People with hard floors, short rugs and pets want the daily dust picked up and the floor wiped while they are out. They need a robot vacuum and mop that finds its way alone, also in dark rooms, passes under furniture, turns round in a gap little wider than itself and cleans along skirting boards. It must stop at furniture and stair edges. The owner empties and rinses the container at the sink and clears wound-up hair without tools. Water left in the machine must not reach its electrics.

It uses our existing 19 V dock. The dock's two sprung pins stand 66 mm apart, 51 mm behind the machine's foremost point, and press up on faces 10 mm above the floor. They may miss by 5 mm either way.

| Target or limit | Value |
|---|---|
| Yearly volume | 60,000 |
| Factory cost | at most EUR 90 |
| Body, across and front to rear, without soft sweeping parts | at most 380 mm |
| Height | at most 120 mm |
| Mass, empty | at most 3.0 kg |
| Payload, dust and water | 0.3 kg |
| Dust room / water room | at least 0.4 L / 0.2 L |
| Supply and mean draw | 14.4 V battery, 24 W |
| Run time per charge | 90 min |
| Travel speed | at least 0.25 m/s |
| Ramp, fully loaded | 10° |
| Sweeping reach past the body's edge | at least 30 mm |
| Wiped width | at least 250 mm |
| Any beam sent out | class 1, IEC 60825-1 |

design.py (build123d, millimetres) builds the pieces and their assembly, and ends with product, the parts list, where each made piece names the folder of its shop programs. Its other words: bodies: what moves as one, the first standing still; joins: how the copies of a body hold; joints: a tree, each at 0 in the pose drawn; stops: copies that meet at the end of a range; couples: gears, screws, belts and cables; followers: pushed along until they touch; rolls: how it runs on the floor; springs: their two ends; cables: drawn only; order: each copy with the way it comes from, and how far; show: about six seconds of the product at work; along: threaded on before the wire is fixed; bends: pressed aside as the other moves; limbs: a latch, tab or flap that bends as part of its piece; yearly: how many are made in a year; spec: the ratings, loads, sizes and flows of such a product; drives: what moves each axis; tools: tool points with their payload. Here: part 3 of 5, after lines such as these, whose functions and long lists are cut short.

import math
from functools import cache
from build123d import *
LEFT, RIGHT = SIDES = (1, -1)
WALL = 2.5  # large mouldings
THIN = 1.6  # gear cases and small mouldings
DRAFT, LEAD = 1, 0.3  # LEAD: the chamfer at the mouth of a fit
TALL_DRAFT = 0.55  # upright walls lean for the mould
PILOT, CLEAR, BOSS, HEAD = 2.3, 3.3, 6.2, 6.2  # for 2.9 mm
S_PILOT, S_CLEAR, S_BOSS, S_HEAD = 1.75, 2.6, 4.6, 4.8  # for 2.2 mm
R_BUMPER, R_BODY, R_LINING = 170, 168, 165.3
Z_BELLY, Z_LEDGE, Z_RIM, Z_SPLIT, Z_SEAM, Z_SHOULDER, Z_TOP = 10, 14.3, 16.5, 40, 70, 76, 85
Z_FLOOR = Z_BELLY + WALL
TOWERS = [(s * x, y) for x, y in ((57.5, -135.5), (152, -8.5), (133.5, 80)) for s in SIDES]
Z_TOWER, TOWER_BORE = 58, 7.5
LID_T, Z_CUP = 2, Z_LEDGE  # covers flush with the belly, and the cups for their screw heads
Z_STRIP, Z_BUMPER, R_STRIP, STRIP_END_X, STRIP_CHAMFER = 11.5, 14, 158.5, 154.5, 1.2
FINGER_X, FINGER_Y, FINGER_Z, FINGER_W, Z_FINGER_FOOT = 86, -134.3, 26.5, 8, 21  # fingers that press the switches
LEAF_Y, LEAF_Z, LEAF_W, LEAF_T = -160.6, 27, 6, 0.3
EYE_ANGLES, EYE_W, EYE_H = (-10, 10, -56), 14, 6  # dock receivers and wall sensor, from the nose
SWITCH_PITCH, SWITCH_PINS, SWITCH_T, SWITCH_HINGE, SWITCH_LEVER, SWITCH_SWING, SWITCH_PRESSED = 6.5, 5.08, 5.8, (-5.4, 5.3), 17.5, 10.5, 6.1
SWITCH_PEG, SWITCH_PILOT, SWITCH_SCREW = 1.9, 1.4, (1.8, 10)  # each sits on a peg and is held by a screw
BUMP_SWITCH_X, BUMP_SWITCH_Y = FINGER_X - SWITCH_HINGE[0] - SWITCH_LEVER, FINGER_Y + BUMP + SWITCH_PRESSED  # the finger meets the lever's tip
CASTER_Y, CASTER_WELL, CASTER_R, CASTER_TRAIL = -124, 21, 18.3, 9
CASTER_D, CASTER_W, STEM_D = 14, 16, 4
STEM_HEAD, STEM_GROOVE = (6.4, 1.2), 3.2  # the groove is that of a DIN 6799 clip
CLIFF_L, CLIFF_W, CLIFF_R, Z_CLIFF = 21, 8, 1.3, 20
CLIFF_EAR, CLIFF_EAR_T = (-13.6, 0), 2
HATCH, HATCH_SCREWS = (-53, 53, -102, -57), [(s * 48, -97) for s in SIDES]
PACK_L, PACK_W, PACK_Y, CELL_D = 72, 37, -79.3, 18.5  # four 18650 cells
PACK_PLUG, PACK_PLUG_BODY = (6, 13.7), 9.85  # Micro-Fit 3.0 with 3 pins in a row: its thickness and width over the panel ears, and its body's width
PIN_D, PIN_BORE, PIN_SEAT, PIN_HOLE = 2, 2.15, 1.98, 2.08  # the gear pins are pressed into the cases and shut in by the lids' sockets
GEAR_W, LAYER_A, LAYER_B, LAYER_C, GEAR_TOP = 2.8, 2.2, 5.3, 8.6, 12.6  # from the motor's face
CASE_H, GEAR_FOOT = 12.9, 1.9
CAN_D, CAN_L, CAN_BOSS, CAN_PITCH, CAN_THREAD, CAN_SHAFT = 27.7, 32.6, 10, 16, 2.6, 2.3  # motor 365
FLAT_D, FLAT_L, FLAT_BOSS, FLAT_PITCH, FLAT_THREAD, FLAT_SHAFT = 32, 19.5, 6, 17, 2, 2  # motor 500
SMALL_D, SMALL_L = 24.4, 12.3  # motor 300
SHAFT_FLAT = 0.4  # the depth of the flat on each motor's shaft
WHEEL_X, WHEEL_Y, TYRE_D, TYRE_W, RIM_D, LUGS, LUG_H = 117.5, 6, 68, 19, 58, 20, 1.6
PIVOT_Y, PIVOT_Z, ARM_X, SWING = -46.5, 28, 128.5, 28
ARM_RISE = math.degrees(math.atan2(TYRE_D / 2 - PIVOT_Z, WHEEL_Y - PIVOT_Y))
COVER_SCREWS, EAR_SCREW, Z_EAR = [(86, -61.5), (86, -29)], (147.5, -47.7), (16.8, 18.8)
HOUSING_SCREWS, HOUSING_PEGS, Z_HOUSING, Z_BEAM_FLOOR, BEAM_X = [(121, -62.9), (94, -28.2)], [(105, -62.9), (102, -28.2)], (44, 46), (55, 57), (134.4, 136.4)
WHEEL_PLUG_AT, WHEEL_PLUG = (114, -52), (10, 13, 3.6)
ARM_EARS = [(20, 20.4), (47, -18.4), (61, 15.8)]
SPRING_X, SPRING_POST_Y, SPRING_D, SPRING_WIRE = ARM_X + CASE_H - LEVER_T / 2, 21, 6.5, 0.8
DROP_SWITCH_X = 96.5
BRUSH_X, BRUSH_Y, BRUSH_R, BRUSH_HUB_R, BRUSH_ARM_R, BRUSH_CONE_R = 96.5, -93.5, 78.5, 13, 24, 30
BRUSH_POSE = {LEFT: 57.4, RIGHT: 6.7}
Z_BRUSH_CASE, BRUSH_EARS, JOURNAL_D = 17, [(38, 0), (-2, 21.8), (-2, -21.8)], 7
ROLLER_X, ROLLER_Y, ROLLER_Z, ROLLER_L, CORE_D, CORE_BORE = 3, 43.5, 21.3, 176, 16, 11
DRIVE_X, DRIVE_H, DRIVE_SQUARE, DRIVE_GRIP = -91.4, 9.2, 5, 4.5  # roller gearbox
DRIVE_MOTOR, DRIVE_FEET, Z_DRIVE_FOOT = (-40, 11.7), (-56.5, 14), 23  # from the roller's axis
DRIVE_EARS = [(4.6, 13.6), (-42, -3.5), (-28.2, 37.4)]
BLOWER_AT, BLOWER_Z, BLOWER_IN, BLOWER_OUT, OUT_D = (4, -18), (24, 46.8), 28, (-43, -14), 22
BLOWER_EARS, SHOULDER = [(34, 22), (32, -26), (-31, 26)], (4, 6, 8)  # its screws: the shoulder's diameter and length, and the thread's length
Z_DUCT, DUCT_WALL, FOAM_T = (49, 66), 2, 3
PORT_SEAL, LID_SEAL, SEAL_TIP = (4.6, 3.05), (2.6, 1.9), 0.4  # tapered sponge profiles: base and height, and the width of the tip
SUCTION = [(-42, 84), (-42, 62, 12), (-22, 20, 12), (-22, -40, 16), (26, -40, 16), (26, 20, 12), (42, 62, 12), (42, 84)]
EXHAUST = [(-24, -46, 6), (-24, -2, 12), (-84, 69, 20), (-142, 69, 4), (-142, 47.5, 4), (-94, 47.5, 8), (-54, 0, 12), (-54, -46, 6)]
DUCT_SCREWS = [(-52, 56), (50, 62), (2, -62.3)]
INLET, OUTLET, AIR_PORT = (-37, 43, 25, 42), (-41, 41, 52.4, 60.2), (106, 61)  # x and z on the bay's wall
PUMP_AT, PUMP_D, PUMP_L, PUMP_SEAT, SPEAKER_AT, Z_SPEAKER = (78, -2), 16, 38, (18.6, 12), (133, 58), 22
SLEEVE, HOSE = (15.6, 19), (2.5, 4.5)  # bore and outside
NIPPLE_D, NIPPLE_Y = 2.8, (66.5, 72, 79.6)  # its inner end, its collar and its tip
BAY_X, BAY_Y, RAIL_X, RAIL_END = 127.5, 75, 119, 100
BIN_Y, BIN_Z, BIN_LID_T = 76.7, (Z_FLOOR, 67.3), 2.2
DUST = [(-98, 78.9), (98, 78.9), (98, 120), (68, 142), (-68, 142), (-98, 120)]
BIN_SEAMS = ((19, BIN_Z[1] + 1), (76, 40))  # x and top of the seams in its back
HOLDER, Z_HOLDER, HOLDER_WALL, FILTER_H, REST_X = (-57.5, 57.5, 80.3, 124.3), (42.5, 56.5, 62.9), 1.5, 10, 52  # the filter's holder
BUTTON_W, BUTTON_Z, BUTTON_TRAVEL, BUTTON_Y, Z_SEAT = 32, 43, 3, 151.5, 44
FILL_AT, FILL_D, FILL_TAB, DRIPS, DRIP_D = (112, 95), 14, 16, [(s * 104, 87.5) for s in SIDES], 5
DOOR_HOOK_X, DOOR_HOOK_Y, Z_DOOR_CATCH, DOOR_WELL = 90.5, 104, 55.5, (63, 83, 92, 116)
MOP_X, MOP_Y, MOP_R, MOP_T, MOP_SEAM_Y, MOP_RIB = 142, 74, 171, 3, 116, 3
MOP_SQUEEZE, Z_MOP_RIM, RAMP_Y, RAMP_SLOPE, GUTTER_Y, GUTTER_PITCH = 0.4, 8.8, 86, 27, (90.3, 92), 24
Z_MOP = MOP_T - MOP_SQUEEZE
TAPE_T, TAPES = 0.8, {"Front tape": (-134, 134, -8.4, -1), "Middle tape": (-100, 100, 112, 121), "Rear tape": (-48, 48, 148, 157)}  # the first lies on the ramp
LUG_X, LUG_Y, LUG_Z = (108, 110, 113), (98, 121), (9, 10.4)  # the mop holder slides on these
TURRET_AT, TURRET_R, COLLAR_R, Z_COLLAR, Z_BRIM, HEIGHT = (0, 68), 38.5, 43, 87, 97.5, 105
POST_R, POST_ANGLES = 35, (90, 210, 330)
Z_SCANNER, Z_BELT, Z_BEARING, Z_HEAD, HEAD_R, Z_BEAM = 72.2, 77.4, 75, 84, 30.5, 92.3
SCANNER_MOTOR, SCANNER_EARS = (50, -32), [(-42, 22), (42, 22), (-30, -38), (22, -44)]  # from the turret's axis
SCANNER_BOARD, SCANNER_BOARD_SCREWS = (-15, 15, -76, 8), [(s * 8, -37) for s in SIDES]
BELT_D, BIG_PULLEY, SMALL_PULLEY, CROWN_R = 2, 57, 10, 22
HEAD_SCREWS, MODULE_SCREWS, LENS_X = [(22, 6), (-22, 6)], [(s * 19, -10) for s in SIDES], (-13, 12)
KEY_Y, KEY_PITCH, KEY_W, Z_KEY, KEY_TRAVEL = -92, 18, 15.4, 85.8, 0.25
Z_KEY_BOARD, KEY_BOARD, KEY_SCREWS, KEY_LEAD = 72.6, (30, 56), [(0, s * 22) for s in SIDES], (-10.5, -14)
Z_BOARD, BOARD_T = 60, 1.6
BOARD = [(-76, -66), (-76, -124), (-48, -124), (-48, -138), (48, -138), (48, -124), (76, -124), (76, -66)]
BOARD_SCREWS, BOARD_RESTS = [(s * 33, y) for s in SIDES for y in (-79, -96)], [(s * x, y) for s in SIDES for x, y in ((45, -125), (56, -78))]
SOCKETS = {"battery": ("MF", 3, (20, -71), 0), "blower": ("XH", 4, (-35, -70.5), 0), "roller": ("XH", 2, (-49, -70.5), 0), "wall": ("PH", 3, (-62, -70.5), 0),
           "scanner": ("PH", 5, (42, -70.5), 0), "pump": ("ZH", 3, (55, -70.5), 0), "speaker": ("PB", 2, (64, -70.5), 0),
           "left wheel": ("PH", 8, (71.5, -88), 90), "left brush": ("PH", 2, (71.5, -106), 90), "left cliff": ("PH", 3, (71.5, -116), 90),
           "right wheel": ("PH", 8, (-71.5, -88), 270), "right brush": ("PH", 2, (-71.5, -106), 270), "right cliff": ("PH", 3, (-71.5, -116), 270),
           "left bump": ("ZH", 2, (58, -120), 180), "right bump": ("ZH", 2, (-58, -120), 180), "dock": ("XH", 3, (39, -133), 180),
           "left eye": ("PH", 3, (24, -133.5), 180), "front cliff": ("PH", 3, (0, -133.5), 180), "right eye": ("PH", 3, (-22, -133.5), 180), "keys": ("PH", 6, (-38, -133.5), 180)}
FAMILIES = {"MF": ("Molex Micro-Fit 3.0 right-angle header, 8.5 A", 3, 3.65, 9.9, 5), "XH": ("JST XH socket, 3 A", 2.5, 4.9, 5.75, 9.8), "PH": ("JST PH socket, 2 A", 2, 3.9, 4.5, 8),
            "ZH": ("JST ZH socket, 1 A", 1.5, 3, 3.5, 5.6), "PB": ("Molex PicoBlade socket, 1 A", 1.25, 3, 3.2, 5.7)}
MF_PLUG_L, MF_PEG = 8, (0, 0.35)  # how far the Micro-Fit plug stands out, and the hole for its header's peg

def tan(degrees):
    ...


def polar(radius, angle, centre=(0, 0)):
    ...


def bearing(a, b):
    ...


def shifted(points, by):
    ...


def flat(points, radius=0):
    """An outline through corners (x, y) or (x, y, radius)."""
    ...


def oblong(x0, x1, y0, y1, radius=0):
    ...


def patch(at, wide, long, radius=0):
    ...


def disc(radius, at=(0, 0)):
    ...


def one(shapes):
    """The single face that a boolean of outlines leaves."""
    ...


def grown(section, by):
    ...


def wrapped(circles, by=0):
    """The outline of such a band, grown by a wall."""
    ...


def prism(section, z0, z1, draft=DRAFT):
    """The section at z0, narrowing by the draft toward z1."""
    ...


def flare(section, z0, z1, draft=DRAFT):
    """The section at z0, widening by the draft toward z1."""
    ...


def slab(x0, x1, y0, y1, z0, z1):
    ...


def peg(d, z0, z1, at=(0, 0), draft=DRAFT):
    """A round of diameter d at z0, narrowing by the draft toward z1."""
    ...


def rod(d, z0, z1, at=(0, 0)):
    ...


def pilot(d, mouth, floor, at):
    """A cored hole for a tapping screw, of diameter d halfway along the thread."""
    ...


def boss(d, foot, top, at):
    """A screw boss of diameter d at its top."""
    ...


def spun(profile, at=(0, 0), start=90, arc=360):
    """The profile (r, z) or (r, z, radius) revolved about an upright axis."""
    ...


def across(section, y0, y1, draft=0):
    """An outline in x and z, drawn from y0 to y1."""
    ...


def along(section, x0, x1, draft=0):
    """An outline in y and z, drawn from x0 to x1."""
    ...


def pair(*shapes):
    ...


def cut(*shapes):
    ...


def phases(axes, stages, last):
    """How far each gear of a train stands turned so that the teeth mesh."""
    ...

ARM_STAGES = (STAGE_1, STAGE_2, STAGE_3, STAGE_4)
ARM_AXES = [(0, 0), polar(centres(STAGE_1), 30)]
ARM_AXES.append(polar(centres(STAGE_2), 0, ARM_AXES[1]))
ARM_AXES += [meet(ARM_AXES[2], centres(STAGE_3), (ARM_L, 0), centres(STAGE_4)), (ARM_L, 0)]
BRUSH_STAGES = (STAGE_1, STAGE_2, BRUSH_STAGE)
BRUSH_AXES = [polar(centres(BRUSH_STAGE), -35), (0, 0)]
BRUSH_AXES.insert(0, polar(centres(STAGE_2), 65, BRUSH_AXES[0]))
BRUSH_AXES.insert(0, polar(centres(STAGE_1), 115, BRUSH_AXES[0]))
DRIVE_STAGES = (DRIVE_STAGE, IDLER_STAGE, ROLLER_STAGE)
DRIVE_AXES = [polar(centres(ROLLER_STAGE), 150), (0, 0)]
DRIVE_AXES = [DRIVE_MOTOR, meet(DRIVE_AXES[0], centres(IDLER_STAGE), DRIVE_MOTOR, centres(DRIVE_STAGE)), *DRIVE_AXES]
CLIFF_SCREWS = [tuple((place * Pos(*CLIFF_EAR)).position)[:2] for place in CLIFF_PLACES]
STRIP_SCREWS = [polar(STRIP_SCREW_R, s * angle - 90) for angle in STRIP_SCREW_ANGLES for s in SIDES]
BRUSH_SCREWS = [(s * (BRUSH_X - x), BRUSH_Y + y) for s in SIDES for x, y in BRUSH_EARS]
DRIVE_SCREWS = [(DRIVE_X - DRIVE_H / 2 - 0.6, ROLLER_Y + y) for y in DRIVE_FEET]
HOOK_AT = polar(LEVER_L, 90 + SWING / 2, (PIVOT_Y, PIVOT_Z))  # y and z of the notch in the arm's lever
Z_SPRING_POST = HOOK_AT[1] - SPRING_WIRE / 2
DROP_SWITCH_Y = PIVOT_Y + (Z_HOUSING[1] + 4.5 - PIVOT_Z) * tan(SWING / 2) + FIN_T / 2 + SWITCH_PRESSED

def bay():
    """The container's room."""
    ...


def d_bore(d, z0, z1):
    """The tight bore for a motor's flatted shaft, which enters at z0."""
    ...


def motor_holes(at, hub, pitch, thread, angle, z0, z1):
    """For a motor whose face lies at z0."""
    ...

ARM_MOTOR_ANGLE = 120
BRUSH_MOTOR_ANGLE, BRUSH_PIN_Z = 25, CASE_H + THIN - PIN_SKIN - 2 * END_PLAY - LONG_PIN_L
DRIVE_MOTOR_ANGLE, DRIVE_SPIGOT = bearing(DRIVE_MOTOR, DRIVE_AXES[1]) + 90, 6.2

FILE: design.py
# Air duct: a suction channel and an exhaust channel side by side

def duct_outline():
    with BuildSketch() as outline:
        add([grown(flat(channel), DUCT_WALL + 0.2) for channel in (SUCTION, EXHAUST)])
        add([oblong(-27, -23, 0, 4), oblong(-23, -19, -36.2, -32)])  # blunts the wedges where the channels part
        fillet([outline.vertices().sort_by_distance(at)[0] for at in ((-26.2, 4), (-24.2, 4), (-21.8, -36.2), (-19.5, -36.2))], 0.7)
        add(oblong(-160, 60, -60, BAY_Y + 1), mode=Mode.INTERSECT)
    return outline.face()


def blower_outlet():
    return shifted([BLOWER_OUT], BLOWER_AT)[0]


def make_duct_tray():
    low, top = Z_DUCT
    with BuildPart() as tray:
        add(prism(duct_outline(), top, low, TALL_DRAFT))
        cut(prism(flat(SUCTION), top, low + DUCT_WALL, TALL_DRAFT), prism(flat(EXHAUST), top, low + DUCT_WALL, TALL_DRAFT))
        cut(rod(BLOWER_IN, low - 1, top, BLOWER_AT), rod(OUT_D, low - 1, top, blower_outlet()), prism(oblong(-140, -111, 49.5, 67, 3), low - 1, top, 0), bay())
    return tray.part


def make_duct_lid():
    top = Z_DUCT[1] + DUCT_WALL
    with BuildPart() as lid:
        ears = zip(DUCT_SCREWS, ((-34, 56), (38, 62), (2, -40)))
        add([prism(duct_outline(), Z_DUCT[1], top), *[prism(wrapped([(at, 3.4), (root, 7)]), Z_DUCT[1], top) for at, root in ears]])
        add([prism(patch(at, wide, long), Z_DUCT[1], Z_DUCT[1] - 1.5) for at, wide, long in (((2, -39.1), 14, 1.4), ((-21.1, -10), 1.4, 20), ((25.1, -10), 1.4, 20), ((-120, 68.1), 24, 1.4), ((-120, 48.4), 24, 1.4))])  # tongues that locate the weld
        cut(*[rod(CLEAR, Z_DUCT[1] - 1, top + 1, at) for at in DUCT_SCREWS], bay())
    return lid.part


def make_blower_gasket():
    with BuildPart() as gasket:
        extrude(wrapped([((0, 0), BLOWER_IN / 2 + 6), (BLOWER_OUT, OUT_D / 2 + 4)]), FOAM_T, dir=(0, 0, 1))
        cut(rod(BLOWER_IN + 1, -1, 4), rod(OUT_D + 1, -1, 4, BLOWER_OUT))
    return gasket.part


# Container

def bin_outline(by=0):
    return one(disc(R_BODY + 0.2 + by) & oblong(-BAY_X - 0.2 - by, BAY_X + 0.2 + by, BIN_Y - by, 200, 3.5 + by))


def button_well(by=0):
    return oblong(-BUTTON_W / 2 - 3 - by, BUTTON_W / 2 + 3 + by, BUTTON_Y - 0.8 - by, 180)


def dust_outline(by=0):
    return grown(flat(DUST, 10), by) if by else flat(DUST, 10)


def tank_room(top, floor):
    """The U of water round the dust chamber and the button's well."""
    islands = [grown(flat([(x, y if y > 100 else 60) for x, y in DUST], 10), 1.6), button_well(1.6)]
    return prism(bin_outline(-2.1), top, floor, TALL_DRAFT) - [flare(island, top, floor, TALL_DRAFT) for island in islands]


@cache
def container_blank():
    """The tub without the ports that a side core forms."""
    low, top = BIN_Z
    floor = low + WALL
    with BuildPart() as tub:
        add(prism(bin_outline(), top, low, TALL_DRAFT))
        cut(tank_room(top, floor), *[prism(room, top, floor, TALL_DRAFT) for room in (dust_outline(), one(button_well() & disc(R_BODY - 1.9)))])
        cut(flare(oblong(-BUTTON_W / 2 - 0.2, BUTTON_W / 2 + 0.2, 160, 175), BUTTON_Z - BUTTON_TRAVEL, top + 1, TALL_DRAFT))
        # the spring's seat, and the ribs that carry the filter's holder and press it on its seal
        seat, (_, side, front, rear), z = (0, BUTTON_Y + 6.5), HOLDER, Z_HOLDER[0]
        add([prism(patch(seat, *size), floor - 1, Z_SEAT, TALL_DRAFT) for size in ((9, 2.2), (2.2, 9))] + [peg(4.4, floor - 1, Z_SEAT + 5, seat, TALL_DRAFT)])
        step = along(flat([(rear - 4, floor - 1), (rear - 3.6, z), (rear, z), (rear + 0.05, z + 0.9), (rear + 0.8, z + 1.2), (150, z + 1.2), (150, floor - 1)]), 0, 90)
        add(pair(prism(oblong(REST_X - 1, REST_X + 1, DUST[0][1] - 0.5, front + 4), floor - 1, z, TALL_DRAFT),
                 prism(oblong(side + 0.1, side + 2.1, DUST[0][1] - 0.5, front + 4), floor - 1, z + 6, TALL_DRAFT),
                 prism(oblong(REST_X - 1, REST_X + 1, rear - 5, DUST[3][1] + 0.6), floor - 1, z + 2, TALL_DRAFT) & step))
        # a ramp under the front edge, the mop holder's lugs and the drip valves' holes
        (inner, _, outer), (y0, y1) = LUG_X, LUG_Y
        cut(along(flat([(BIN_Y - 1, low), (BIN_Y + 3.5, low), (BIN_Y - 1, low + 3)]), -BAY_X - 1, BAY_X + 1))
        add(pair(prism(flat([(inner, y0), (outer, y0), (outer, y1 - 1), (outer - 0.8, y1), (inner + 1, y1), (inner, y1 - 3)]), low, LUG_Z[0])))
        cut(*[rod(DRIP_D - 0.4, low - 1, floor + 1, at) for at in DRIPS])
        skin = prism(disc(R_BODY + 3), top + 2, low - 1, 0) - prism(disc(R_BODY - 0.15), top + 2, low - 1, TALL_DRAFT)
        cut(*pair(*[prism(patch((x, R_BODY - 10), 0.5 + 2 * (z - low) * tan(TALL_DRAFT), 30), low - 1, z, TALL_DRAFT) & skin for x, z in BIN_SEAMS]))
    return tub.part


def container_ports():
    return [across(oblong(*INLET, 4), BIN_Y - 1, BIN_Y + 3.2, DRAFT), across(oblong(*OUTLET, 2), BIN_Y - 1, BIN_Y + 3.2, DRAFT), across(disc(DRIP_D / 2 - 0.2, AIR_PORT), BIN_Y - 1, BIN_Y + 3.2)]


def lug_grooves():
    """What two slides take out over the feet of the mop holder's lugs."""
    return pair(slab(LUG_X[1], BAY_X + 3, LUG_Y[0] - 1, LUG_Y[1] + 1, LUG_Z[1], BIN_Z[0]))


def make_container():
    with BuildPart() as tub:
        add(container_blank())
        cut(*container_ports(), *lug_grooves())
    return tub.part


def fill_well(by):
    """The fill plug's recess, with room for a fingertip behind its tab."""
    return wrapped([(FILL_AT, FILL_D / 2 + 2.8), (polar(FILL_TAB, 90, FILL_AT), 5.8)], by)


def make_container_lid():
    """Welded on: it roofs the tank, and has a sunken frame and two catches for the dust door."""
    low, top = BIN_Z[1], BIN_Z[1] + BIN_LID_T
    with BuildPart() as lid:
        add([prism(bin_outline(), low, top), prism(dust_outline(-0.15), low, low - 3)])
        cut(prism(dust_outline(-1.8), top + 1, low - 1.2), prism(dust_outline(-7.4), 60, top, 0))
        add([prism(fill_well(1.7), low, low - 2.2), *pair(prism(patch((DOOR_HOOK_X + 1.2, DOOR_HOOK_Y), 2, 16), low - 3, Z_DOOR_CATCH, TALL_DRAFT))])
        cut(prism(fill_well(0), top + 1, low + 0.2), rod(FILL_D, 60, top, FILL_AT), slab(-7.4, 7.4, 160.65, 165.5, 60, top + 1))
    return lid.part


def door_barb_cores():
    """What two slides take out behind the barbs, whose ramps of 50 degrees let go at a pull."""
    low, x, z = BIN_Z[1] + 0.2, DOOR_HOOK_X, Z_DOOR_CATCH + 0.2
    return pair(across(flat([(x, low), (x, z), (x + 1.2, z - 1), (x + 6.5, z - 1), (x + 6.5, low)]), DOOR_HOOK_Y - 7, DOOR_HOOK_Y + 7))


def dust_door_blank():
    low, top, x, z = BIN_Z[1] + 0.2, BIN_Z[1] + BIN_LID_T, DOOR_HOOK_X, Z_DOOR_CATCH
    hook = flat([(x - 1.5, low + 0.5), (x - 1.3, z - 3.2), (x - 0.2, z - 3.2), (x + 0.85, z - 0.9), (x + 1, low + 0.5)])
    x0, x1, y0, y1 = DOOR_WELL
    with BuildPart() as door:
        add([prism(dust_outline(-2.1), low, top), *pair(across(hook, DOOR_HOOK_Y - 7, DOOR_HOOK_Y + 7) & prism(patch((x, DOOR_HOOK_Y), 8, 12), low + 0.5, 45))])
        # a finger well with a fin at each end, and ribs between them
        add(pair(prism(grown(oblong(*DOOR_WELL, 4), 1.6), low, top - 9.8)) + [prism(oblong(-x0, x0, y - 0.6, y + 0.6), low, low - 4) for y in (y0 + 5, DUST[3][1] - 14)])
        cut(*pair(prism(oblong(*DOOR_WELL, 4), top + 0.5, top - 8)))
        add(pair(prism(oblong(x0 - 0.5, x1 + 0.5, (y0 + y1) / 2 - 1.1, (y0 + y1) / 2 + 1.1), top - 8, top)))
    return door.part


def make_dust_door():
    """Snaps into the lid's frame."""
    with BuildPart() as door:
        add(dust_door_blank())
        cut(*door_barb_cores())
    return door.part


def holder_hood(by):
    """The outside of the filter's holder, or a surface that far inside it."""
    low, rear, top = Z_HOLDER
    roof = flat([(70, 30), (130, 30), (130, rear - by), (HOLDER[3], rear - by), (HOLDER[2] + 8, top - by), (70, top - by)])
    return prism(grown(oblong(*HOLDER, 2.5), -by) if by else oblong(*HOLDER, 2.5), low, 70, TALL_DRAFT) & along(roof, -70, 70)


def holder_window():
    return across(oblong(*OUTLET, 2), HOLDER[2] - 0.5, HOLDER[2] + 2.5, DRAFT)


@cache
def filter_holder_blank():
    _, side, front, rear = HOLDER
    with BuildPart() as holder:
        add([holder_hood(0), prism(patch((0, rear - 14), 30, 1.8), Z_HOLDER[1], BIN_Z[1])])  # the closed door holds it down by its grip
        cut(holder_hood(HOLDER_WALL))
        add(pair(*[prism(oblong(side - 4, side, y - 0.7, y + 0.7), Z_HOLDER[2], Z_HOLDER[0] + FILTER_H) & holder_hood(0.5) for y in (front + 7, rear - 7)]))  # the filter's stops
    return holder.part


def make_filter_holder():
    """A hood over the filter that leads the clean air to the outlet."""
    with BuildPart() as holder:
        add(filter_holder_blank())
        cut(holder_window())
    return holder.part


def make_inlet_flap():
    """A rubber leaf that the air lifts, and that keeps the dirt in when the blower stops."""
    with BuildPart() as flap:
        extrude(oblong(INLET[0] - 2, INLET[1] + 2, INLET[2] - 2, INLET[3] + 4, 2), 0.5, dir=(0, 0, 1))
    return flap.part


def make_fill_plug():
    """A pull tab on top, and a bead that springs out under the lid."""
    r = FILL_D / 2
    with BuildPart() as plug:
        add(prism(wrapped([((0, 0), r + 2.4), ((0, FILL_TAB - 3), 3.5)]), 0, 1.7, 3))
        add(spun([(r + 0.25, 0), (r + 0.2, -2.4), (r + 0.6, -3.2), (r - 0.6, -4.6), (r - 1.8, -4.6), (r - 1.9, 0)]))
    return plug.part


def make_release_button():
    """Slides down against its spring; the hook on top stands behind the shell's rim."""
    half, top = BUTTON_W / 2, BIN_Z[1]
    face = spun([(0, BUTTON_Z), (R_BODY + 0.2, BUTTON_Z), (R_BODY + 0.1, BUTTON_Z + 2.6), (R_BODY - 1.6, BUTTON_Z + 3.6), (R_BODY - 2, top), (0, top)])
    with BuildPart() as button:
        add(prism(oblong(-half, half, BUTTON_Y, 175), BUTTON_Z, top, TALL_DRAFT) & face)
        add(prism(one(oblong(-half - 2.4, half + 2.4, 160, 175) & disc(R_BODY - 2.35)), BUTTON_Z, top, TALL_DRAFT))  # guides behind the wall
        cut(prism(one(oblong(-half + 1.8, half - 1.8, BUTTON_Y + 1.8, 175) & disc(R_BODY - 3.9)), BUTTON_Z, top - 1.8, TALL_DRAFT))
        hook = flat([(160.8, top - 0.5), (165.08, top - 0.5), (165.02, Z_SEAM + 2.3), (164.2, Z_SEAM + 2.3), (160.9, Z_SEAM - 0.3)])
        add([along(hook, -7, 7) & prism(oblong(-7, 7, 150, 170), top - 0.5, 80), peg(3.8, top - 1, top - 7, (0, BUTTON_Y + 6.5))])
    return button.part


def mop_outline(by=0):
    return one(disc(MOP_R + by) & oblong(-MOP_X - by, MOP_X + by, MOP_Y - by, 200, 2))


def on_ramp():
    """The cloth's back where it runs up the holder's nose."""
    return Pos(0, RAMP_Y, Z_MOP) * Rot(-RAMP_SLOPE, 0, 0)


@cache
def mop_plate_blank():
    """The holder without the windows under its hooks."""
    low, (inner, neck, outer), (y0, y1), roof = Z_MOP, LUG_X, LUG_Y, BIN_Z[0] - 0.1
    top, outline = low + 2, one(mop_outline(-2) & oblong(-200, 200, MOP_Y + 4, 200))
    tapes = [oblong(*TAPES[name]) for name in ("Middle tape", "Rear tape")]

    def under_ramp(by):
        return on_ramp() * slab(-150, 150, -20, 20, -10, TAPE_T + by)

    with BuildPart() as plate:
        add(prism(outline, Z_MOP_RIM, low) - under_ramp(0))
        cut(prism(grown(outline, -1.7), Z_MOP_RIM, top) - under_ramp(1.6))
        # the gutter's rear wall, ribs, and two rails that bear on the container
        ribs = [oblong(-150, 150, y, y + 1.3) for y in (GUTTER_Y[1], 135)] + [oblong(x - 0.7, x + 0.7, GUTTER_Y[1] + 0.5, 180) for x in (-80, 0, 80)]
        add([prism(rib, top - 0.5, Z_MOP_RIM - 0.4) & prism(mop_outline(-2.8), 0, 12, 0) for rib in ribs] + [prism(grown(tape, 1.8), top - 0.5, low + TAPE_T + 1.6) for tape in tapes])
        add(pair(prism(oblong(34.2, 35.8, GUTTER_Y[1] + 0.5, 160), top - 0.5, Z_MOP_RIM + 5) & along(flat([(80, 0), (80, 8), (GUTTER_Y[1], 8), (y0, roof), (170, roof), (170, 0)]), 0, 50)))
        cut(*[prism(grown(tape, 0.3), low - 0.2, low + TAPE_T) for tape in tapes], *[rod(1.2, 0, Z_MOP_RIM, (k * GUTTER_PITCH, GUTTER_Y[0])) for k in range(-5, 6)])
        # on each side a hook over a window, a stop, and a spring with a barb
        root, face = y0 + 12, inner - 0.2
        hook = flat([(outer + 2.1, low), (outer + 2, roof), (neck + 0.4, roof), (neck + 0.3, low)])
        spring = flat([(face - 1.6, root + 1), (face - 1.6, y0 - 3.2), (face - 0.4, y0 - 3.2), (face + 0.8, y0 - 1.2), (face + 0.8, y0 - 0.55), (face, y0 + 0.1), (face, root + 1)])
        cut(*pair(prism(oblong(face - 3, face + 1.8, y0 - 4.2, root), low, top + 1)))
        add(pair(across(hook, root + 3, y1) & prism(oblong(neck - 2, outer + 4, root + 3.9, y1 - 1), low, roof, TALL_DRAFT), prism(spring, low, roof - 0.9, TALL_DRAFT),
                 prism(oblong(face - 3.2, face, root, root + 2.4), top - 0.5, roof - 0.9, TALL_DRAFT), prism(oblong(inner, outer + 1, y1 + 0.05, y1 + 1.9), top - 0.5, roof, TALL_DRAFT)))
    return plate.part


def hook_windows():
    return pair(prism(oblong(LUG_X[1] - 0.4, LUG_X[2] + 0.4, LUG_Y[0] + 15.2, LUG_Y[1] - 0.3), 0, LUG_Z[1] + 0.2))


def make_mop_plate():
    """The cloth's holder: it slides on from behind, under the container's lugs, and two springs click in front of them."""
    with BuildPart() as plate:
        add(mop_plate_blank())
        cut(*hook_windows())
    return plate.part


CLOTH_R = 2 * MOP_T  # inside its bend
CLOTH_NOSE = (RAMP_Y - MOP_Y - MOP_T * math.sin(math.radians(RAMP_SLOPE))) / math.cos(math.radians(RAMP_SLOPE))  # along the ramp


def make_mop_cloth():
    """Ribbed microfibre, drawn at its free thickness: the holder presses it on the floor. Its nose is turned up the ramp."""
    tip = polar(CLOTH_NOSE, 180 - RAMP_SLOPE, (RAMP_Y, MOP_T))
    side = flat([(200, 0), (200, MOP_T), (RAMP_Y, MOP_T, CLOTH_R), tip, polar(MOP_T, 270 - RAMP_SLOPE, tip), (RAMP_Y - MOP_T * tan(RAMP_SLOPE / 2), 0, CLOTH_R + MOP_T)])
    with BuildPart() as cloth:
        add(along(side, -MOP_X - 1, MOP_X + 1) & prism(one(disc(MOP_R) & oblong(-MOP_X, MOP_X, 0, 200)), -1, 12, 0))
        cut(*[slab(-MOP_R, MOP_R, y - wide / 2, y + wide / 2, -1, 0.15) for k in range(-9, 18) for y, wide in [(MOP_SEAM_Y + k * MOP_RIB, 0.9 if k else 1.8)]])  # ribs and seam
    return cloth.part


# Laser scanner: about the turret's axis

SCANNER_MOTOR_ANGLE = bearing((0, 0), SCANNER_MOTOR) + 90

def make_scanner_base():
    top = Z_SCANNER + 1.8
    with BuildPart() as base:
        ears = sorted([*[(at, 4.5) for at in SCANNER_EARS], (SCANNER_MOTOR, 14), ((0, 14), 16)], key=lambda ear: bearing((0, 0), ear[0]))
        add(prism(wrapped(ears), top, Z_SCANNER))
        add(spun([(0, top - 0.5), (11.5, top - 0.5), (11.45, Z_BEARING), (9.94, Z_BEARING), (9.87, Z_BEARING + 6.5), (9.6, Z_BEARING + 7), (0, Z_BEARING + 7)]))  # the bearing's post, with room for glue
        # the crown of teeth that the head's light barrier counts; one is narrow and marks zero
        tooth = [(CROWN_R - 0.6, top - 0.5), (CROWN_R + 0.6, top - 0.5), (CROWN_R + 0.5, top + 3), (CROWN_R - 0.5, top + 3)]
        add([spun(tooth, start=24 * k, arc=12 if k else 6) for k in range(15)] + [boss(S_BOSS, top - 0.5, Z_SCANNER + 6.8, at) for at in SCANNER_BOARD_SCREWS])
        cut(spun([(0, Z_SCANNER - 1), (8.2, Z_SCANNER - 1), (8, Z_BEARING + 3.2), (3, Z_BEARING + 3.2), (3, Z_BEARING + 4.5), (8, Z_BEARING + 4.5), (8.1, Z_BEARING + 8), (0, Z_BEARING + 8)]),
            *motor_holes(SCANNER_MOTOR, FLAT_BOSS, FLAT_PITCH, FLAT_THREAD, SCANNER_MOTOR_ANGLE, Z_SCANNER, top + 1), *[rod(S_CLEAR, Z_SCANNER - 1, top + 1, at) for at in SCANNER_EARS],
            *[pilot(S_PILOT, Z_SCANNER, Z_SCANNER + 5.6, at) for at in SCANNER_BOARD_SCREWS])
    return base.part


def belt_groove(pitch_d, z):
    r, half = pitch_d / 2, BELT_D / 2
    return spun([(r - half, z - 0.6), (r + 0.4, z - 1.3), (r + 3, z - 1.5), (r + 3, z + 1.5), (r + 0.4, z + 1.3), (r - half, z + 0.6)])


@cache
def scanner_rotor_blank():
    top, rim = Z_HEAD + 1.8, BIG_PULLEY / 2 + 0.8
    with BuildPart() as rotor:
        add(spun([(0, top), (HEAD_R - 0.05, top), (HEAD_R, Z_HEAD), (rim + 0.15, Z_HEAD), (rim, Z_BEARING + 0.2), (rim - 3, Z_BEARING + 0.2), (rim - 3.15, Z_HEAD),
                  (18.05, Z_HEAD), (17.9, Z_BEARING + 0.2), (16.13, Z_BEARING + 0.2), (16.06, Z_BEARING + 7), (14.8, Z_BEARING + 7), (14.7, Z_HEAD), (0, Z_HEAD)]))
        cut(rod(5, Z_HEAD - 1, top + 1), *[rod(S_CLEAR, Z_HEAD - 1, top + 1, at) for at in HEAD_SCREWS + MODULE_SCREWS], slab(-2, 2, -CROWN_R - 3.1, -CROWN_R + 3.1, Z_HEAD - 1, top + 1))
    return rotor.part


def make_scanner_rotor():
    with BuildPart() as rotor:
        add(scanner_rotor_blank())
        cut(belt_groove(BIG_PULLEY, Z_BELT))
    return rotor.part


def make_scanner_head():
    low, top = Z_HEAD + 1.8, HEIGHT - 4.4
    with BuildPart() as head:
        add(spun([(HEAD_R, low), (HEAD_R - 0.3, top, 2), (0, top), (0, top - 1.4), (HEAD_R - 1.7, top - 1.4, 0.8), (HEAD_R - 1.4, low)]))
        add([boss(S_BOSS, top - 1, low, at) for at in HEAD_SCREWS])
        cut(*[pilot(S_PILOT, low, top - 1.6, at) for at in HEAD_SCREWS],
            *[across(flat([(x - 5.4, low - 1), (x + 5.4, low - 1), (x + 5, Z_BEAM + 4.6, 3), (x - 5, Z_BEAM + 4.6, 3)]), -20, -35) for x in LENS_X])
    return head.part


@cache
def scanner_pulley_blank():
    with BuildPart() as pulley:
        add(peg(SMALL_PULLEY + 1.7, 2.3, -2.3))
        cut(*d_bore(FLAT_SHAFT, -2.3, 2.3))
    return pulley.part


def make_scanner_pulley():
    with BuildPart() as pulley:
        add(scanner_pulley_blank())
        cut(belt_groove(SMALL_PULLEY, 0))
    return pulley.part


# Boards, bare

def make_main_board():
    with BuildPart() as board:
        extrude(flat(BOARD, 2), BOARD_T, dir=(0, 0, 1))
        cut(*[rod(3.2, -1, 3, at) for at in BOARD_SCREWS], rod(3, -1, 3, shifted([MF_PEG], SOCKETS["battery"][2])[0]))
    return board.part


def make_scanner_board():
    with BuildPart() as board:
        extrude(oblong(*SCANNER_BOARD, 2), BOARD_T, dir=(0, 0, 1))
        cut(*[rod(2.7, -1, 3, at) for at in SCANNER_BOARD_SCREWS])
    return board.part


def make_key_board():
    with BuildPart() as board:
        extrude(patch((0, 0), *KEY_BOARD, 2), BOARD_T, dir=(0, 0, 1))
        cut(*[rod(2.7, -1, 3, at) for at in KEY_SCREWS])
    return board.part



def pan_screw(d, long, head, high, point):
    with BuildPart() as screw:
        tip = [(0, -long), (0.1 * d, -long), (d / 2, 0.8 * d - long)] if point else [(0, -long), (0.38 * d, -long), (d / 2, 0.12 * d - long)]
        add(spun([*tip, (d / 2, 0), (head / 2, 0), (head / 2, 0.55 * high), (0.32 * head, high), (0, high)]))
        cut(*[Rot(0, 0, turn) * slab(-0.27 * head, 0.27 * head, -0.06 * head, 0.06 * head, 0.5 * high, high + 1) for turn in (0, 90)])  # cross recess
    return screw.part


def make_screw():
    return pan_screw(2.9, 9.5, 5.5, 2.4, True)


def make_blower_screw():
    """Its shoulder seats on the boss, so that the grommet is squeezed by a set amount."""
    d, long, thread = SHOULDER
    with BuildPart() as screw:
        add([pan_screw(2.9, long + thread, 8, 2, True), rod(d, 0, -long)])
    return screw.part


def make_small_screw(long=6.5):
    return pan_screw(2.2, long, 4.2, 1.8, True)


def make_switch_screw():
    return pan_screw(*SWITCH_SCREW, 3.4, 1.3, True)


def make_can_screw():
    return pan_screw(CAN_THREAD, 4, 4.5, 1.7, False)


def make_flat_motor_screw():
    return pan_screw(FLAT_THREAD, 4, 4, 1.6, False)


def make_pin(long):
    with BuildPart() as pin:
        Cylinder(PIN_D / 2, long, align=(Align.CENTER, Align.CENTER, Align.MIN))
        chamfer(pin.edges().filter_by(GeomType.CIRCLE), 0.2)
    return pin.part


def ring(bore, outside, long):
    with BuildPart() as part:
        Cylinder(outside / 2, long, align=(Align.CENTER, Align.CENTER, Align.MIN))
        Hole(bore / 2)
    return part.part


def make_bush(bore_d, outside, long):
    with BuildPart() as bush:
        add(ring(bore_d, outside, long))
        chamfer(bush.edges().filter_by(GeomType.CIRCLE), LEAD)
    return bush.part


def make_inner_ring(bore_d, outside, long):
    return ring(bore_d, round(bore_d + (outside - bore_d) / 3.1, 1), long)


def make_outer_ring(bore_d, outside, long):
    return ring(round(bore_d + (outside - bore_d) / 3.1, 1) + 0.1, outside, long)


def make_clip():
    with BuildPart() as clip:
        add(ring(STEM_GROOVE, 7, 0.6))
        cut(prism(flat([(0, -1.35), (1.4, -1.35), (4, -2.4), (4, 2.4), (1.4, 1.35), (0, 1.35)]), -1, 1, 0))
    return clip.part


def motor_can(d, long, hub, hub_h, pitch, thread, shaft, tabs):
    """A brushed motor: its face on z = 0, its can at -z, its screw holes along x."""
    with BuildPart() as can:
        add(spun([(0, hub_h), (hub / 2, hub_h), (hub / 2, 0), (d / 2, 0, 0.9), (d / 2, LEAD - long), (d / 2 - LEAD, -long), (0, -long)]))
        add([slab(s * 0.33 * d - 0.25, s * 0.33 * d + 0.25, -1.3, 1.3, -long - tabs, -long) for s in SIDES])  # terminals
        cut(rod(shaft + 0.04, hub_h + 1, -long - 1), *[rod(thread, 0, -4, (s * pitch / 2, 0)) for s in SIDES])
    return can.part


def motor_shaft(d, front, back, flat_from):
    with BuildPart() as shaft:
        add(spun([(0, -back), (d / 2, -back), (d / 2, front - LEAD), (d / 2 - LEAD, front), (0, front)]))
        cut(slab(d / 2 - SHAFT_FLAT, 2, -2, 2, flat_from, front + 1))
    return shaft.part


def make_wheel_motor():
    with BuildPart() as motor:
        add(motor_can(CAN_D, CAN_L, CAN_BOSS, 1.9, CAN_PITCH, CAN_THREAD, CAN_SHAFT, 3.4))
        add(rod(23, -CAN_L - 3.2, -CAN_L - 4.2))  # the encoder's Hall board, on the terminals
    return motor.part


def make_wheel_motor_shaft():
    with BuildPart() as shaft:
        add([motor_shaft(CAN_SHAFT, 7, CAN_L + 2.7, LAYER_A), rod(13, -CAN_L - 0.6, -CAN_L - 2.7)])  # with the encoder's magnet disc
    return shaft.part


def make_roller_motor():
    return motor_can(CAN_D, CAN_L, CAN_BOSS, 1.9, CAN_PITCH, CAN_THREAD, CAN_SHAFT, 3.4)


def make_brush_motor():
    return motor_can(FLAT_D, FLAT_L, FLAT_BOSS, 1.2, FLAT_PITCH, FLAT_THREAD, FLAT_SHAFT, 2.5)


def make_scanner_motor():
    return motor_can(SMALL_D, SMALL_L, FLAT_BOSS, 1.2, FLAT_PITCH, FLAT_THREAD, FLAT_SHAFT, 2.5)


def make_blower():
    """Scroll, motor stator and three ears, about the impeller's axis."""
    low, top = BLOWER_Z
    scroll = [((-2, -1.5), 31.5), (BLOWER_OUT, OUT_D / 2 + 1)]
    with BuildPart() as blower:
        add([prism(wrapped(scroll, 1.5), low, top, 0), rod(38, low - 9, low), *[prism(wrapped([(at, 6), ((at[0] * 0.6, at[1] * 0.6), 7)]), low, low + 1.6, 0) for at in BLOWER_EARS]])
        cut(prism(wrapped(scroll), low + 1.5, top - 1.5, 0), rod(BLOWER_IN, top - 2, top + 1), rod(OUT_D, top - 2, top + 1, BLOWER_OUT),
            rod(3.06, low - 8, low + 2), *[rod(6, low - 1, low + 2, at) for at in BLOWER_EARS])
        cut(*[Rot(0, 0, bearing((0, 0), at)) * slab(math.hypot(*at), 60, -2.6, 2.6, low - 1, low + 2) for at in BLOWER_EARS])  # the grommets slide in sideways
        add(prism(flat([polar(28.4, 168), polar(34.4, 160), polar(40, 178), polar(28.4, 186)]), low + 1, top - 1, 0) & prism(wrapped(scroll, 1), low, top, 0))  # the scroll's tongue
    return blower.part


def make_impeller():
    low, top, r = BLOWER_Z[0] + 2.2, BLOWER_Z[1] - 2.2, 27
    blade = Face(Wire([Edge.make_three_point_arc(polar(13, 0), polar(21, 28), polar(r - 0.2, 60)), Edge.make_line(polar(r - 0.2, 60), polar(r - 0.2, 64)),
                       Edge.make_three_point_arc(polar(r - 0.2, 64), polar(20.4, 31), polar(13, 5)), Edge.make_line(polar(13, 5), polar(13, 0))]))
    with BuildPart() as impeller:
        add([spun([(0, low - 9.5), (1.5, low - 9.5), (1.5, low), (r, low), (r, low + 1.2), (6, low + 1.2), (2, low + 6), (0, low + 6)]),
             spun([(14.5, top), (14.5, top - 1.2), (r, top - 7), (r, top - 5.8)])])
        add([Rot(0, 0, 40 * k) * prism(blade, low + 1, top, 0) & spun([(0, low), (r, low), (r, top - 6.4), (14.5, top - 0.6), (0, top - 0.6)]) for k in range(9)])
    return impeller.part


def make_grommet():
    with BuildPart() as grommet:
        add(spun([(SHOULDER[0] / 2, -2.5), (4.5, -2.5), (4.5, 0), (3, 0), (3, 1.6), (4.5, 1.6), (4.5, 4.1), (SHOULDER[0] / 2, 4.1)]))
    return grommet.part


def make_pump():
    """A diaphragm air pump, standing on its motor."""
    with BuildPart() as pump:
        add(spun([(0, 0), (PUMP_D / 2, 0), (PUMP_D / 2, 14), (PUMP_D / 2 - 1, 14), (PUMP_D / 2 - 1, 22), (PUMP_D / 2, 22), (PUMP_D / 2, PUMP_L - 5),
                  (1.5, PUMP_L - 5), (1.5, PUMP_L), (0, PUMP_L)]))
    return pump.part


def make_speaker():
    with BuildPart() as speaker:
        add(spun([(0, 0), (4, -0.6), (11.5, 0.8), (12, 1.2), (14, 1.2), (14, 0), (12, 0), (10.5, -2), (6.5, -2), (6.5, -3.8), (0, -3.8)]))
    return speaker.part


def make_battery():
    """Four cells, two by two, with their protection board at one end, in shrink film."""
    gap = (PACK_W - CELL_D) / 2
    with BuildPart() as pack:
        add([along(disc(CELL_D / 2, (a * gap, PACK_W / 2 + b * gap)), -PACK_L / 2, PACK_L / 2 - 5) for a in SIDES for b in SIDES])
        add(along(patch((0, PACK_W / 2), PACK_W - 3, PACK_W - 3, 7), 0.5 - PACK_L / 2, PACK_L / 2))
    return pack.part


def make_pack_plug():
    """The pack's plug in its receptacle, whose two locking arms snap over the pocket's roof."""
    thick, wide = PACK_PLUG
    arm = flat([(wide / 2 - 1, 8), (wide / 2, 8), (wide / 2 + 0.6, 3), (wide / 2 + 0.6, 2.1), (wide / 2, 2.1), (wide / 2, 0.5), (wide / 2 - 0.8, 0.5), (wide / 2 - 0.8, 7)])
    with BuildPart() as plug:
        add([prism(patch((0, 0), thick, PACK_PLUG_BODY), -14, 9, 0), prism(patch((0, 0), thick + 1.6, wide + 1.6), -1.2, 0, 0), prism(patch((0, 0), thick, wide - 1.8), 7, 8, 0)])
        add([Rot(0, 0, turn) * along(arm, -1.5, 1.5) for turn in (0, 180)])
    return plug.part


def make_cliff_sensor():
    with BuildPart() as sensor:
        add([prism(patch((0, 0), CLIFF_L - 0.2, CLIFF_W - 0.2, CLIFF_R), Z_CLIFF, Z_BELLY + 0.8, TALL_DRAFT),
             prism(oblong(CLIFF_EAR[0] - 2.6, CLIFF_L / 2, 0.2 - CLIFF_W / 2, CLIFF_W / 2 - 0.2, 2.5), Z_CLIFF, Z_CLIFF + CLIFF_EAR_T, 0)])
        cut(rod(2.4, Z_CLIFF, Z_CLIFF + CLIFF_EAR_T, CLIFF_EAR), *[prism(patch((s * 4.8, 0), 8, 5), Z_BELLY, Z_BELLY + 5, 0) for s in SIDES])
    return sensor.part


def make_cliff_lens():
    with BuildPart() as lens:
        Box(8, 5, 3.2, align=(Align.CENTER, Align.CENTER, Align.MAX))
        chamfer(lens.edges().group_by(Axis.Z)[0], 0.6)
    return lens.part


def make_eye():
    """An infrared receiver whose grooves slide down over the edges of a notch; it looks along -y."""
    with BuildPart() as eye:
        add([slab(-EYE_W / 2, EYE_W / 2, -2, 8, 0, EYE_H), slab(-EYE_W / 2 - 1.5, EYE_W / 2 + 1.5, -2, -1.2, 0, EYE_H), slab(-EYE_W / 2 - 1.5, EYE_W / 2 + 1.5, 1.45, 2.6, 0, EYE_H)])
        cut(*[across(disc(2, (s * 3.4, EYE_H / 2)), -3, -1) for s in SIDES])
    return eye.part


def make_switch_case():
    with BuildPart() as case:
        add([slab(-6.4, 6.4, -1.5, 5, 0, SWITCH_T), *[slab(x - 0.25, x + 0.25, -5, -1.5, 2.3, 3.5) for x in (-SWITCH_PINS, 0, SWITCH_PINS)]])
        cut(*[rod(2, -1, 7, (s * SWITCH_PITCH / 2, 0)) for s in SIDES], rod(1.3, 1.2, 4.6, SWITCH_HINGE), slab(-2.75, -0.25, 2.2, 5, 2.05, 3.75))
    return case.part


def make_switch_lever():
    with BuildPart() as lever:
        add([Pos(*SWITCH_HINGE) * Rot(0, 0, 12.5) * (rod(1.2, 1.3, 4.5) + slab(0, SWITCH_LEVER, -0.15, 0.15, 1.3, 4.5)), across(disc(0.8, (-1.5, SWITCH_T / 2)), 4, 6.05)])
    return lever.part


def make_tact_body():
    with BuildPart() as body:
        add([slab(-3, 3, -3, 3, 0, 3.5), *[slab(-4.5, 4.5, y - 0.35, y + 0.35, 0, 0.3) for y in (-2.25, 2.25)]])
        cut(prism(patch((0, 0), 3.1, 3.1), 2.2, 4, 0))
    return body.part


def make_tact_button():
    with BuildPart() as button:
        add(prism(patch((0, 0), 3, 3, 0.3), 2.5, 5, 0))
    return button.part


def make_socket(family, pins):
    """A keyed socket with its plug; it stands on z = 0. The right-angle one opens toward +y."""
    _, pitch, ends, deep, high = FAMILIES[family]
    half, deep = ((pins - 1) * pitch + ends) / 2, deep / 2
    with BuildPart() as socket:
        if family == "MF":
            add([slab(-half, half, -deep, deep, 0, high), slab(-half, half, deep, deep + MF_PLUG_L, 0.4, high - 0.4), slab(-1.7, 1.7, deep - 2, deep + 6, high - 0.5, high + 2)])
        else:
            add([slab(-half, half, -deep, deep, 0, high - 2), slab(0.6 - half, half - 0.6, 0.55 - deep, deep - 0.55, high - 2, high)])
            cut(slab(-0.6, 0.6, -deep, 0.55 - deep, 2, high - 2))
    return socket.part


def make_wheel_plug():
    """The wheel module's plug in its receptacle; the leads leave along x."""
    long, wide, high = WHEEL_PLUG
    with BuildPart() as plug:
        add([prism(patch((-1.5, 0), long - 3, wide), 0, high, 0), prism(patch((0, 0), long, wide - 1.2), 0.4, high - 0.4, 0)])
    return plug.part


def make_filter():
    """A cassette of pleats in a soft frame, with a mesh on its underside that is not drawn."""
    section, flanks = grown(oblong(*HOLDER, 2.5), 0.1 - HOLDER_WALL), 90
    half = HOLDER[1] - HOLDER_WALL - 0.8
    zigzag = [(half * (2 * k / flanks - 1), 0.3 + (FILTER_H - 2.4) * (k % 2)) for k in range(flanks + 1)]
    with BuildPart() as cassette:
        add(prism(section, 0, FILTER_H, 0) - prism(oblong(0.3 - half, half - 0.3, HOLDER[2] + 2.6, HOLDER[3] - 2.6), 0, FILTER_H, 0))
        add(across(flat(zigzag + [(x, z + 1.8) for x, z in zigzag[::-1]]), HOLDER[2] + 2.3, HOLDER[3] - 2.3))
    return cassette.part


def seal_ring(line, base, high):
    """A tapered sponge profile laid along a line, its ends bonded."""
    lean = math.degrees(math.atan((base - SEAL_TIP) / 2 / high))
    with BuildPart() as seal:
        add(prism(grown(line, base / 2), 0, high, lean))
        cut(prism(grown(line, -SEAL_TIP / 2), high, 0, lean))
    return seal.part


def make_inlet_seal():
    return seal_ring(grown(oblong(*INLET, 4), PORT_SEAL[0] / 2 + 0.1), *PORT_SEAL)


def make_outlet_seal():
    """It meets the edge of the duct's mouth."""
    half = SUCTION[-1][0] + DUCT_WALL / 2
    return seal_ring(oblong(-half, half, Z_DUCT[0] + DUCT_WALL / 2, Z_DUCT[1] + DUCT_WALL / 2, 2.6), *PORT_SEAL)


def make_door_seal():
    return seal_ring(dust_outline(-4.6), *LID_SEAL)


def make_filter_seal():
    return seal_ring(grown(oblong(*OUTLET, 2), LID_SEAL[0] / 2 + 0.05), *LID_SEAL)


def make_duckbill(long):
    """It passes toward -z; its flange and bead grip a wall, and its bore opens in a funnel."""
    with BuildPart() as valve:
        add(spun([(0.4, -long), (1.6, -long), (2.2, -1.2), (3.8, -1.2), (3.8, 0), (DRIP_D / 2, 0), (DRIP_D / 2, WALL), (2.9, WALL), (2.4, WALL + 1.3), (1.9, WALL + 1.3),
                  (1.2, WALL + 0.2), (1.2, -2)]))
    return valve.part


def make_nipple():
    """Pressed into the bay's wall: the hose is pushed on one end, and the other enters the container's air valve."""
    r, (start, collar, tip) = NIPPLE_D / 2, NIPPLE_Y
    with BuildPart() as nipple:
        add(spun([(0.8, start), (r - LEAD, start), (r, start + 1), (r, collar), (r + 0.9, collar), (r + 0.9, collar + 0.75), (r, collar + 0.75), (r, tip - 1.2), (r - 0.4, tip), (0.8, tip)]))
    return nipple.part


def make_tape(name):
    """A strip of hook tape with the loop tape on it."""
    with BuildPart() as tape:
        extrude(oblong(*TAPES[name]), TAPE_T, dir=(0, 0, 1))
    return tape.part


def make_range_module():
    """Laser, lens and line sensor on the rotor's board, with the light barrier that hangs through the deck."""
    low = Z_HEAD + 1.8
    with BuildPart() as module:
        add([slab(-22, 22, -15, -6, low, Z_BEAM + 5), slab(-16, 16, -6, 20, low, low + 1.2), *[across(disc(4, (x, Z_BEAM)), -15, -25) for x in LENS_X],
             slab(-1.9, 1.9, -CROWN_R - 3, -15, low, low + 1.2), slab(-1.9, 1.9, -CROWN_R - 3, -CROWN_R + 3, Z_BEARING, low)])
        cut(slab(-3, 3, -CROWN_R - 1.3, -CROWN_R + 1.3, Z_BEARING - 1, Z_BEARING + 3), *[rod(S_PILOT, low, low + 7, at) for at in MODULE_SCREWS],
            *[across(disc(2.6, (x, Z_BEAM)), -26, -23.5) for x in LENS_X])
    return module.part


def make_belt():
    circles = [((0, 0), BIG_PULLEY / 2), (SCANNER_MOTOR, SMALL_PULLEY / 2)]
    path = wrapped(circles).outer_wire()
    with BuildPart() as belt:
        with BuildSketch(Plane(path @ 0, z_dir=path % 0)):
            Circle(BELT_D / 2)
        sweep(path=path)
    return belt.part


def make_hose():
    """Silicone, from the pump's nozzle to the nipple in the bay's wall."""
    (x, y), (port_x, port_z) = PUMP_AT, AIR_PORT
    with BuildPart() as hose:
        with BuildLine() as way:
            FilletPolyline((x, y, Z_FLOOR + PUMP_L - 4.5), (x, y, port_z), (port_x, 55, port_z), (port_x, NIPPLE_Y[1], port_z), radius=10)
        with BuildSketch(Plane(way.line @ 0)):
            Circle(HOSE[1] / 2)
            Circle(HOSE[0] / 2, mode=Mode.SUBTRACT)
        sweep()
    return hose.part



SPRING_Y = (HOOK_AT[0], SPRING_POST_Y + 1.52)  # the wire's middle in the lever's notch and behind the post's screw
SPRING_L = SPRING_Y[1] - SPRING_Y[0]
BUTTON_SPRING_D, BUTTON_SPRING_WIRE, BUTTON_SPRING_L = 5.5, 0.5, BIN_Z[1] - 1.8 - Z_SEAT


def make_wheel_spring():
    r, eye = (SPRING_D - SPRING_WIRE) / 2, 4.6
    with BuildPart() as spring:
        add(Pos(0, 0, eye) * ring(SPRING_D - 2 * SPRING_WIRE, SPRING_D, SPRING_L - 2 * eye))
        with Locations(Plane.XZ), Locations((0, r), (0, SPRING_L - r)):
            Torus(r, SPRING_WIRE / 2)
        add(rod(2 * SPRING_D, 0, SPRING_L), mode=Mode.INTERSECT)
    return spring.part


def make_button_spring():
    return ring(BUTTON_SPRING_D - 2 * BUTTON_SPRING_WIRE, BUTTON_SPRING_D, BUTTON_SPRING_L)


# Places

FLIP = Rot(180, 0, 0)
UP, DOWN, FORE, AFT = (0, 0, 1), (0, 0, -1), (0, -1, 0), (0, 1, 0)


def turned(at, z, angle=0, flipped=False):
    return Location((*at, z), angle) * (FLIP if flipped else Pos())


def both(places):
    return [(s * x, y) for s in SIDES for x, y in places]


def arm_frame(s):
    return Location(Plane((s * ARM_X, PIVOT_Y, PIVOT_Z), x_dir=(0, *polar(1, ARM_RISE)), z_dir=(s, 0, 0)))


def on_arm(s, at, z, angle=0, flipped=False):
    return arm_frame(s) * turned((at[0], s * at[1]), z, s * angle, flipped)


def on_brush(s, at, z, angle=0, flipped=False):
    return Location((s * BRUSH_X, BRUSH_Y, Z_BRUSH_CASE), 90 + 90 * s) * turned(at, z, angle, flipped)


def on_drive(at, z, angle=0, flipped=False):
    return Location(Plane((DRIVE_X, ROLLER_Y, ROLLER_Z), x_dir=AFT, z_dir=(1, 0, 0))) * turned(at, z, angle, flipped)


def on_roller(z, angle=0, flipped=False):
    return Location(Plane((ROLLER_X, ROLLER_Y, ROLLER_Z), x_dir=DOWN, z_dir=(1, 0, 0))) * turned((0, 0), z, angle, flipped)


def on_turret(at, z, angle=0, flipped=False):
    return Pos(*TURRET_AT) * turned(at, z, angle, flipped)


def motor_screws(at, pitch, angle):
    return [polar(s * pitch / 2, angle, at) for s in SIDES]


ARM_TURNS, DRIVE_TURNS = phases(ARM_AXES, ARM_STAGES, 0), phases(DRIVE_AXES, DRIVE_STAGES, 0)
BRUSH_TURNS = {s: phases(BRUSH_AXES, BRUSH_STAGES, BRUSH_POSE[s] - 90 - 90 * s) for s in SIDES}
LID_TOP, BIN_WALL = CASE_H + THIN, DUST[0][1] - BIN_Y
BIN_FRONT = Location(Plane((0, BIN_Y + BIN_Z[1] * tan(TALL_DRAFT), 0), x_dir=(1, 0, 0), z_dir=(0, -1, -tan(TALL_DRAFT))))
HOLDER_FRONT = Location(Plane((0, HOLDER[2] - Z_HOLDER[0] * tan(TALL_DRAFT), 0), x_dir=(1, 0, 0), z_dir=(0, -1, tan(TALL_DRAFT))))
WHEELS = [on_arm(s, ARM_AXES[4], WHEEL_X - ARM_X) for s in SIDES]
BRUSHES = [turned((s * BRUSH_X, BRUSH_Y), 0, BRUSH_POSE[s]) for s in SIDES]
SWITCH_SEATS = [(s, *seat) for seat in ((BUMP_SWITCH_X, BUMP_SWITCH_Y, FINGER_Z - SWITCH_T / 2), (DROP_SWITCH_X, DROP_SWITCH_Y, Z_HOUSING[1])) for s in SIDES]
SWITCHES = [turned((x, y), z + SWITCH_T, 0, True) if s == LEFT else turned((-x, y), z, 180) for s, x, y, z in SWITCH_SEATS]  # hinge and common terminal inboard
CASTER_AXLE = Location(Plane((0, CASTER_Y + CASTER_TRAIL, CASTER_D / 2), x_dir=AFT, z_dir=(1, 0, 0)))
SPRING_ENDS = [[(s * SPRING_X, y, HOOK_AT[1]) for y in SPRING_Y] for s in SIDES]
Z_KEY_SWITCH = Z_KEY_BOARD + BOARD_T

# The motors, each with the layers of its gear train: wheels, side brushes, roller
SHAFTS = [*[on_arm(s, ARM_AXES[0], 0, ARM_TURNS[0]) for s in SIDES], *[on_brush(s, BRUSH_AXES[0], LID_TOP, BRUSH_TURNS[s][0], True) for s in SIDES],
          on_drive(DRIVE_MOTOR, 0, DRIVE_TURNS[0], True)]
FIRST_GEARS = [*[on_arm(s, ARM_AXES[1], LAYER_A, ARM_TURNS[1]) for s in SIDES], *[on_brush(s, BRUSH_AXES[1], LID_TOP - LAYER_A, BRUSH_TURNS[s][1], True) for s in SIDES]]
SECOND_GEARS = [*[on_arm(s, ARM_AXES[2], LAYER_B, ARM_TURNS[2]) for s in SIDES], *[on_brush(s, BRUSH_AXES[2], LID_TOP - LAYER_B, BRUSH_TURNS[s][2], True) for s in SIDES]]
THIRD_GEARS = [on_arm(s, ARM_AXES[3], GEAR_TOP, ARM_TURNS[3], True) for s in SIDES]
DRIVE_GEAR, IDLER = [on_drive(DRIVE_AXES[k], -z, DRIVE_TURNS[k], True) for k, z in ((1, LAYER_A), (2, LAYER_B))]

# Screws, by what they hold
SEATS = {
    "Screw": {"hatch": [turned(at, Z_CUP - 1.5, 0, True) for at in HATCH_SCREWS], "shell": [turned(at, Z_TOWER - WALL, 0, True) for at in TOWERS],
              "covers": [turned(at, z, 0, True) for places, z in ((COVER_SCREWS, Z_CUP - 1.5), ([EAR_SCREW], Z_EAR[0])) for at in both(places)],
              "brushes": [turned(at, Z_BRUSH_CASE + LID_TOP) for at in BRUSH_SCREWS],
              "drive": [turned(at, Z_DRIVE_FOOT + 2.4) for at in DRIVE_SCREWS], "duct": [turned(at, Z_DUCT[1] + DUCT_WALL) for at in DUCT_SCREWS],
              "board": [turned(at, Z_BOARD + BOARD_T) for at in BOARD_SCREWS]},
    "Blower screw": {"blower": [turned(at, BLOWER_Z[0] - 2.5 + SHOULDER[1]) for at in shifted(BLOWER_EARS, BLOWER_AT)]},
    "Small screw": {"strip": [turned(at, Z_BUMPER - 1.1, 0, True) for at in STRIP_SCREWS], "leaf": [Pos(0, LEAF_Y - LEAF_T, LEAF_Z) * Rot(90, 0, 0)],
                    "drive": [on_drive(at, -DRIVE_H - 0.1, 0, True) for at in DRIVE_EARS], "scanner": [on_turret(at, Z_SCANNER, 0, True) for at in SCANNER_EARS],
                    "head": [on_turret(at, Z_HEAD, 0, True) for at in HEAD_SCREWS], "module": [on_turret(at, Z_HEAD, 0, True) for at in MODULE_SCREWS],
                    "cap": [on_turret(polar(POST_R, angle), Z_COLLAR - 2, 0, True) for angle in POST_ANGLES],
                    **{("post", s): [turned((s * SPRING_X, SPRING_POST_Y), Z_SPRING_POST + SPRING_WIRE)] for s in SIDES},
                    **{("housing", s): [turned((s * x, y), Z_HOUSING[1]) for x, y in HOUSING_SCREWS] for s in SIDES},
                    "scanner board": [on_turret(at, Z_SCANNER - BOARD_T, 0, True) for at in SCANNER_BOARD_SCREWS],
                    "keys": [turned(at, Z_KEY_BOARD, 0, True) for at in shifted(KEY_SCREWS, (0, KEY_Y))], "cliffs": [turned(at, Z_CLIFF + CLIFF_EAR_T) for at in CLIFF_SCREWS]},
    "Switch screw": {n: [turned((s * (x - SWITCH_PITCH / 2), y), z + SWITCH_T)] for n, (s, x, y, z) in enumerate(SWITCH_SEATS, 1)},
    "Arm screw": {s: [on_arm(s, at, CASE_H + 1) for at in ARM_EARS] for s in SIDES},
    "Can motor screw": {**{s: [on_arm(s, at, THIN) for at in motor_screws((0, 0), CAN_PITCH, ARM_MOTOR_ANGLE)] for s in SIDES},
                        "drive": [on_drive(at, -THIN, 0, True) for at in motor_screws(DRIVE_MOTOR, CAN_PITCH, DRIVE_MOTOR_ANGLE)]},
    "Flat motor screw": {**{s: [on_brush(s, at, CASE_H, 0, True) for at in motor_screws(BRUSH_AXES[0], FLAT_PITCH, BRUSH_MOTOR_ANGLE)] for s in SIDES},
                         "scanner": [on_turret(at, Z_SCANNER + 1.8) for at in motor_screws(SCANNER_MOTOR, FLAT_PITCH, SCANNER_MOTOR_ANGLE)]},
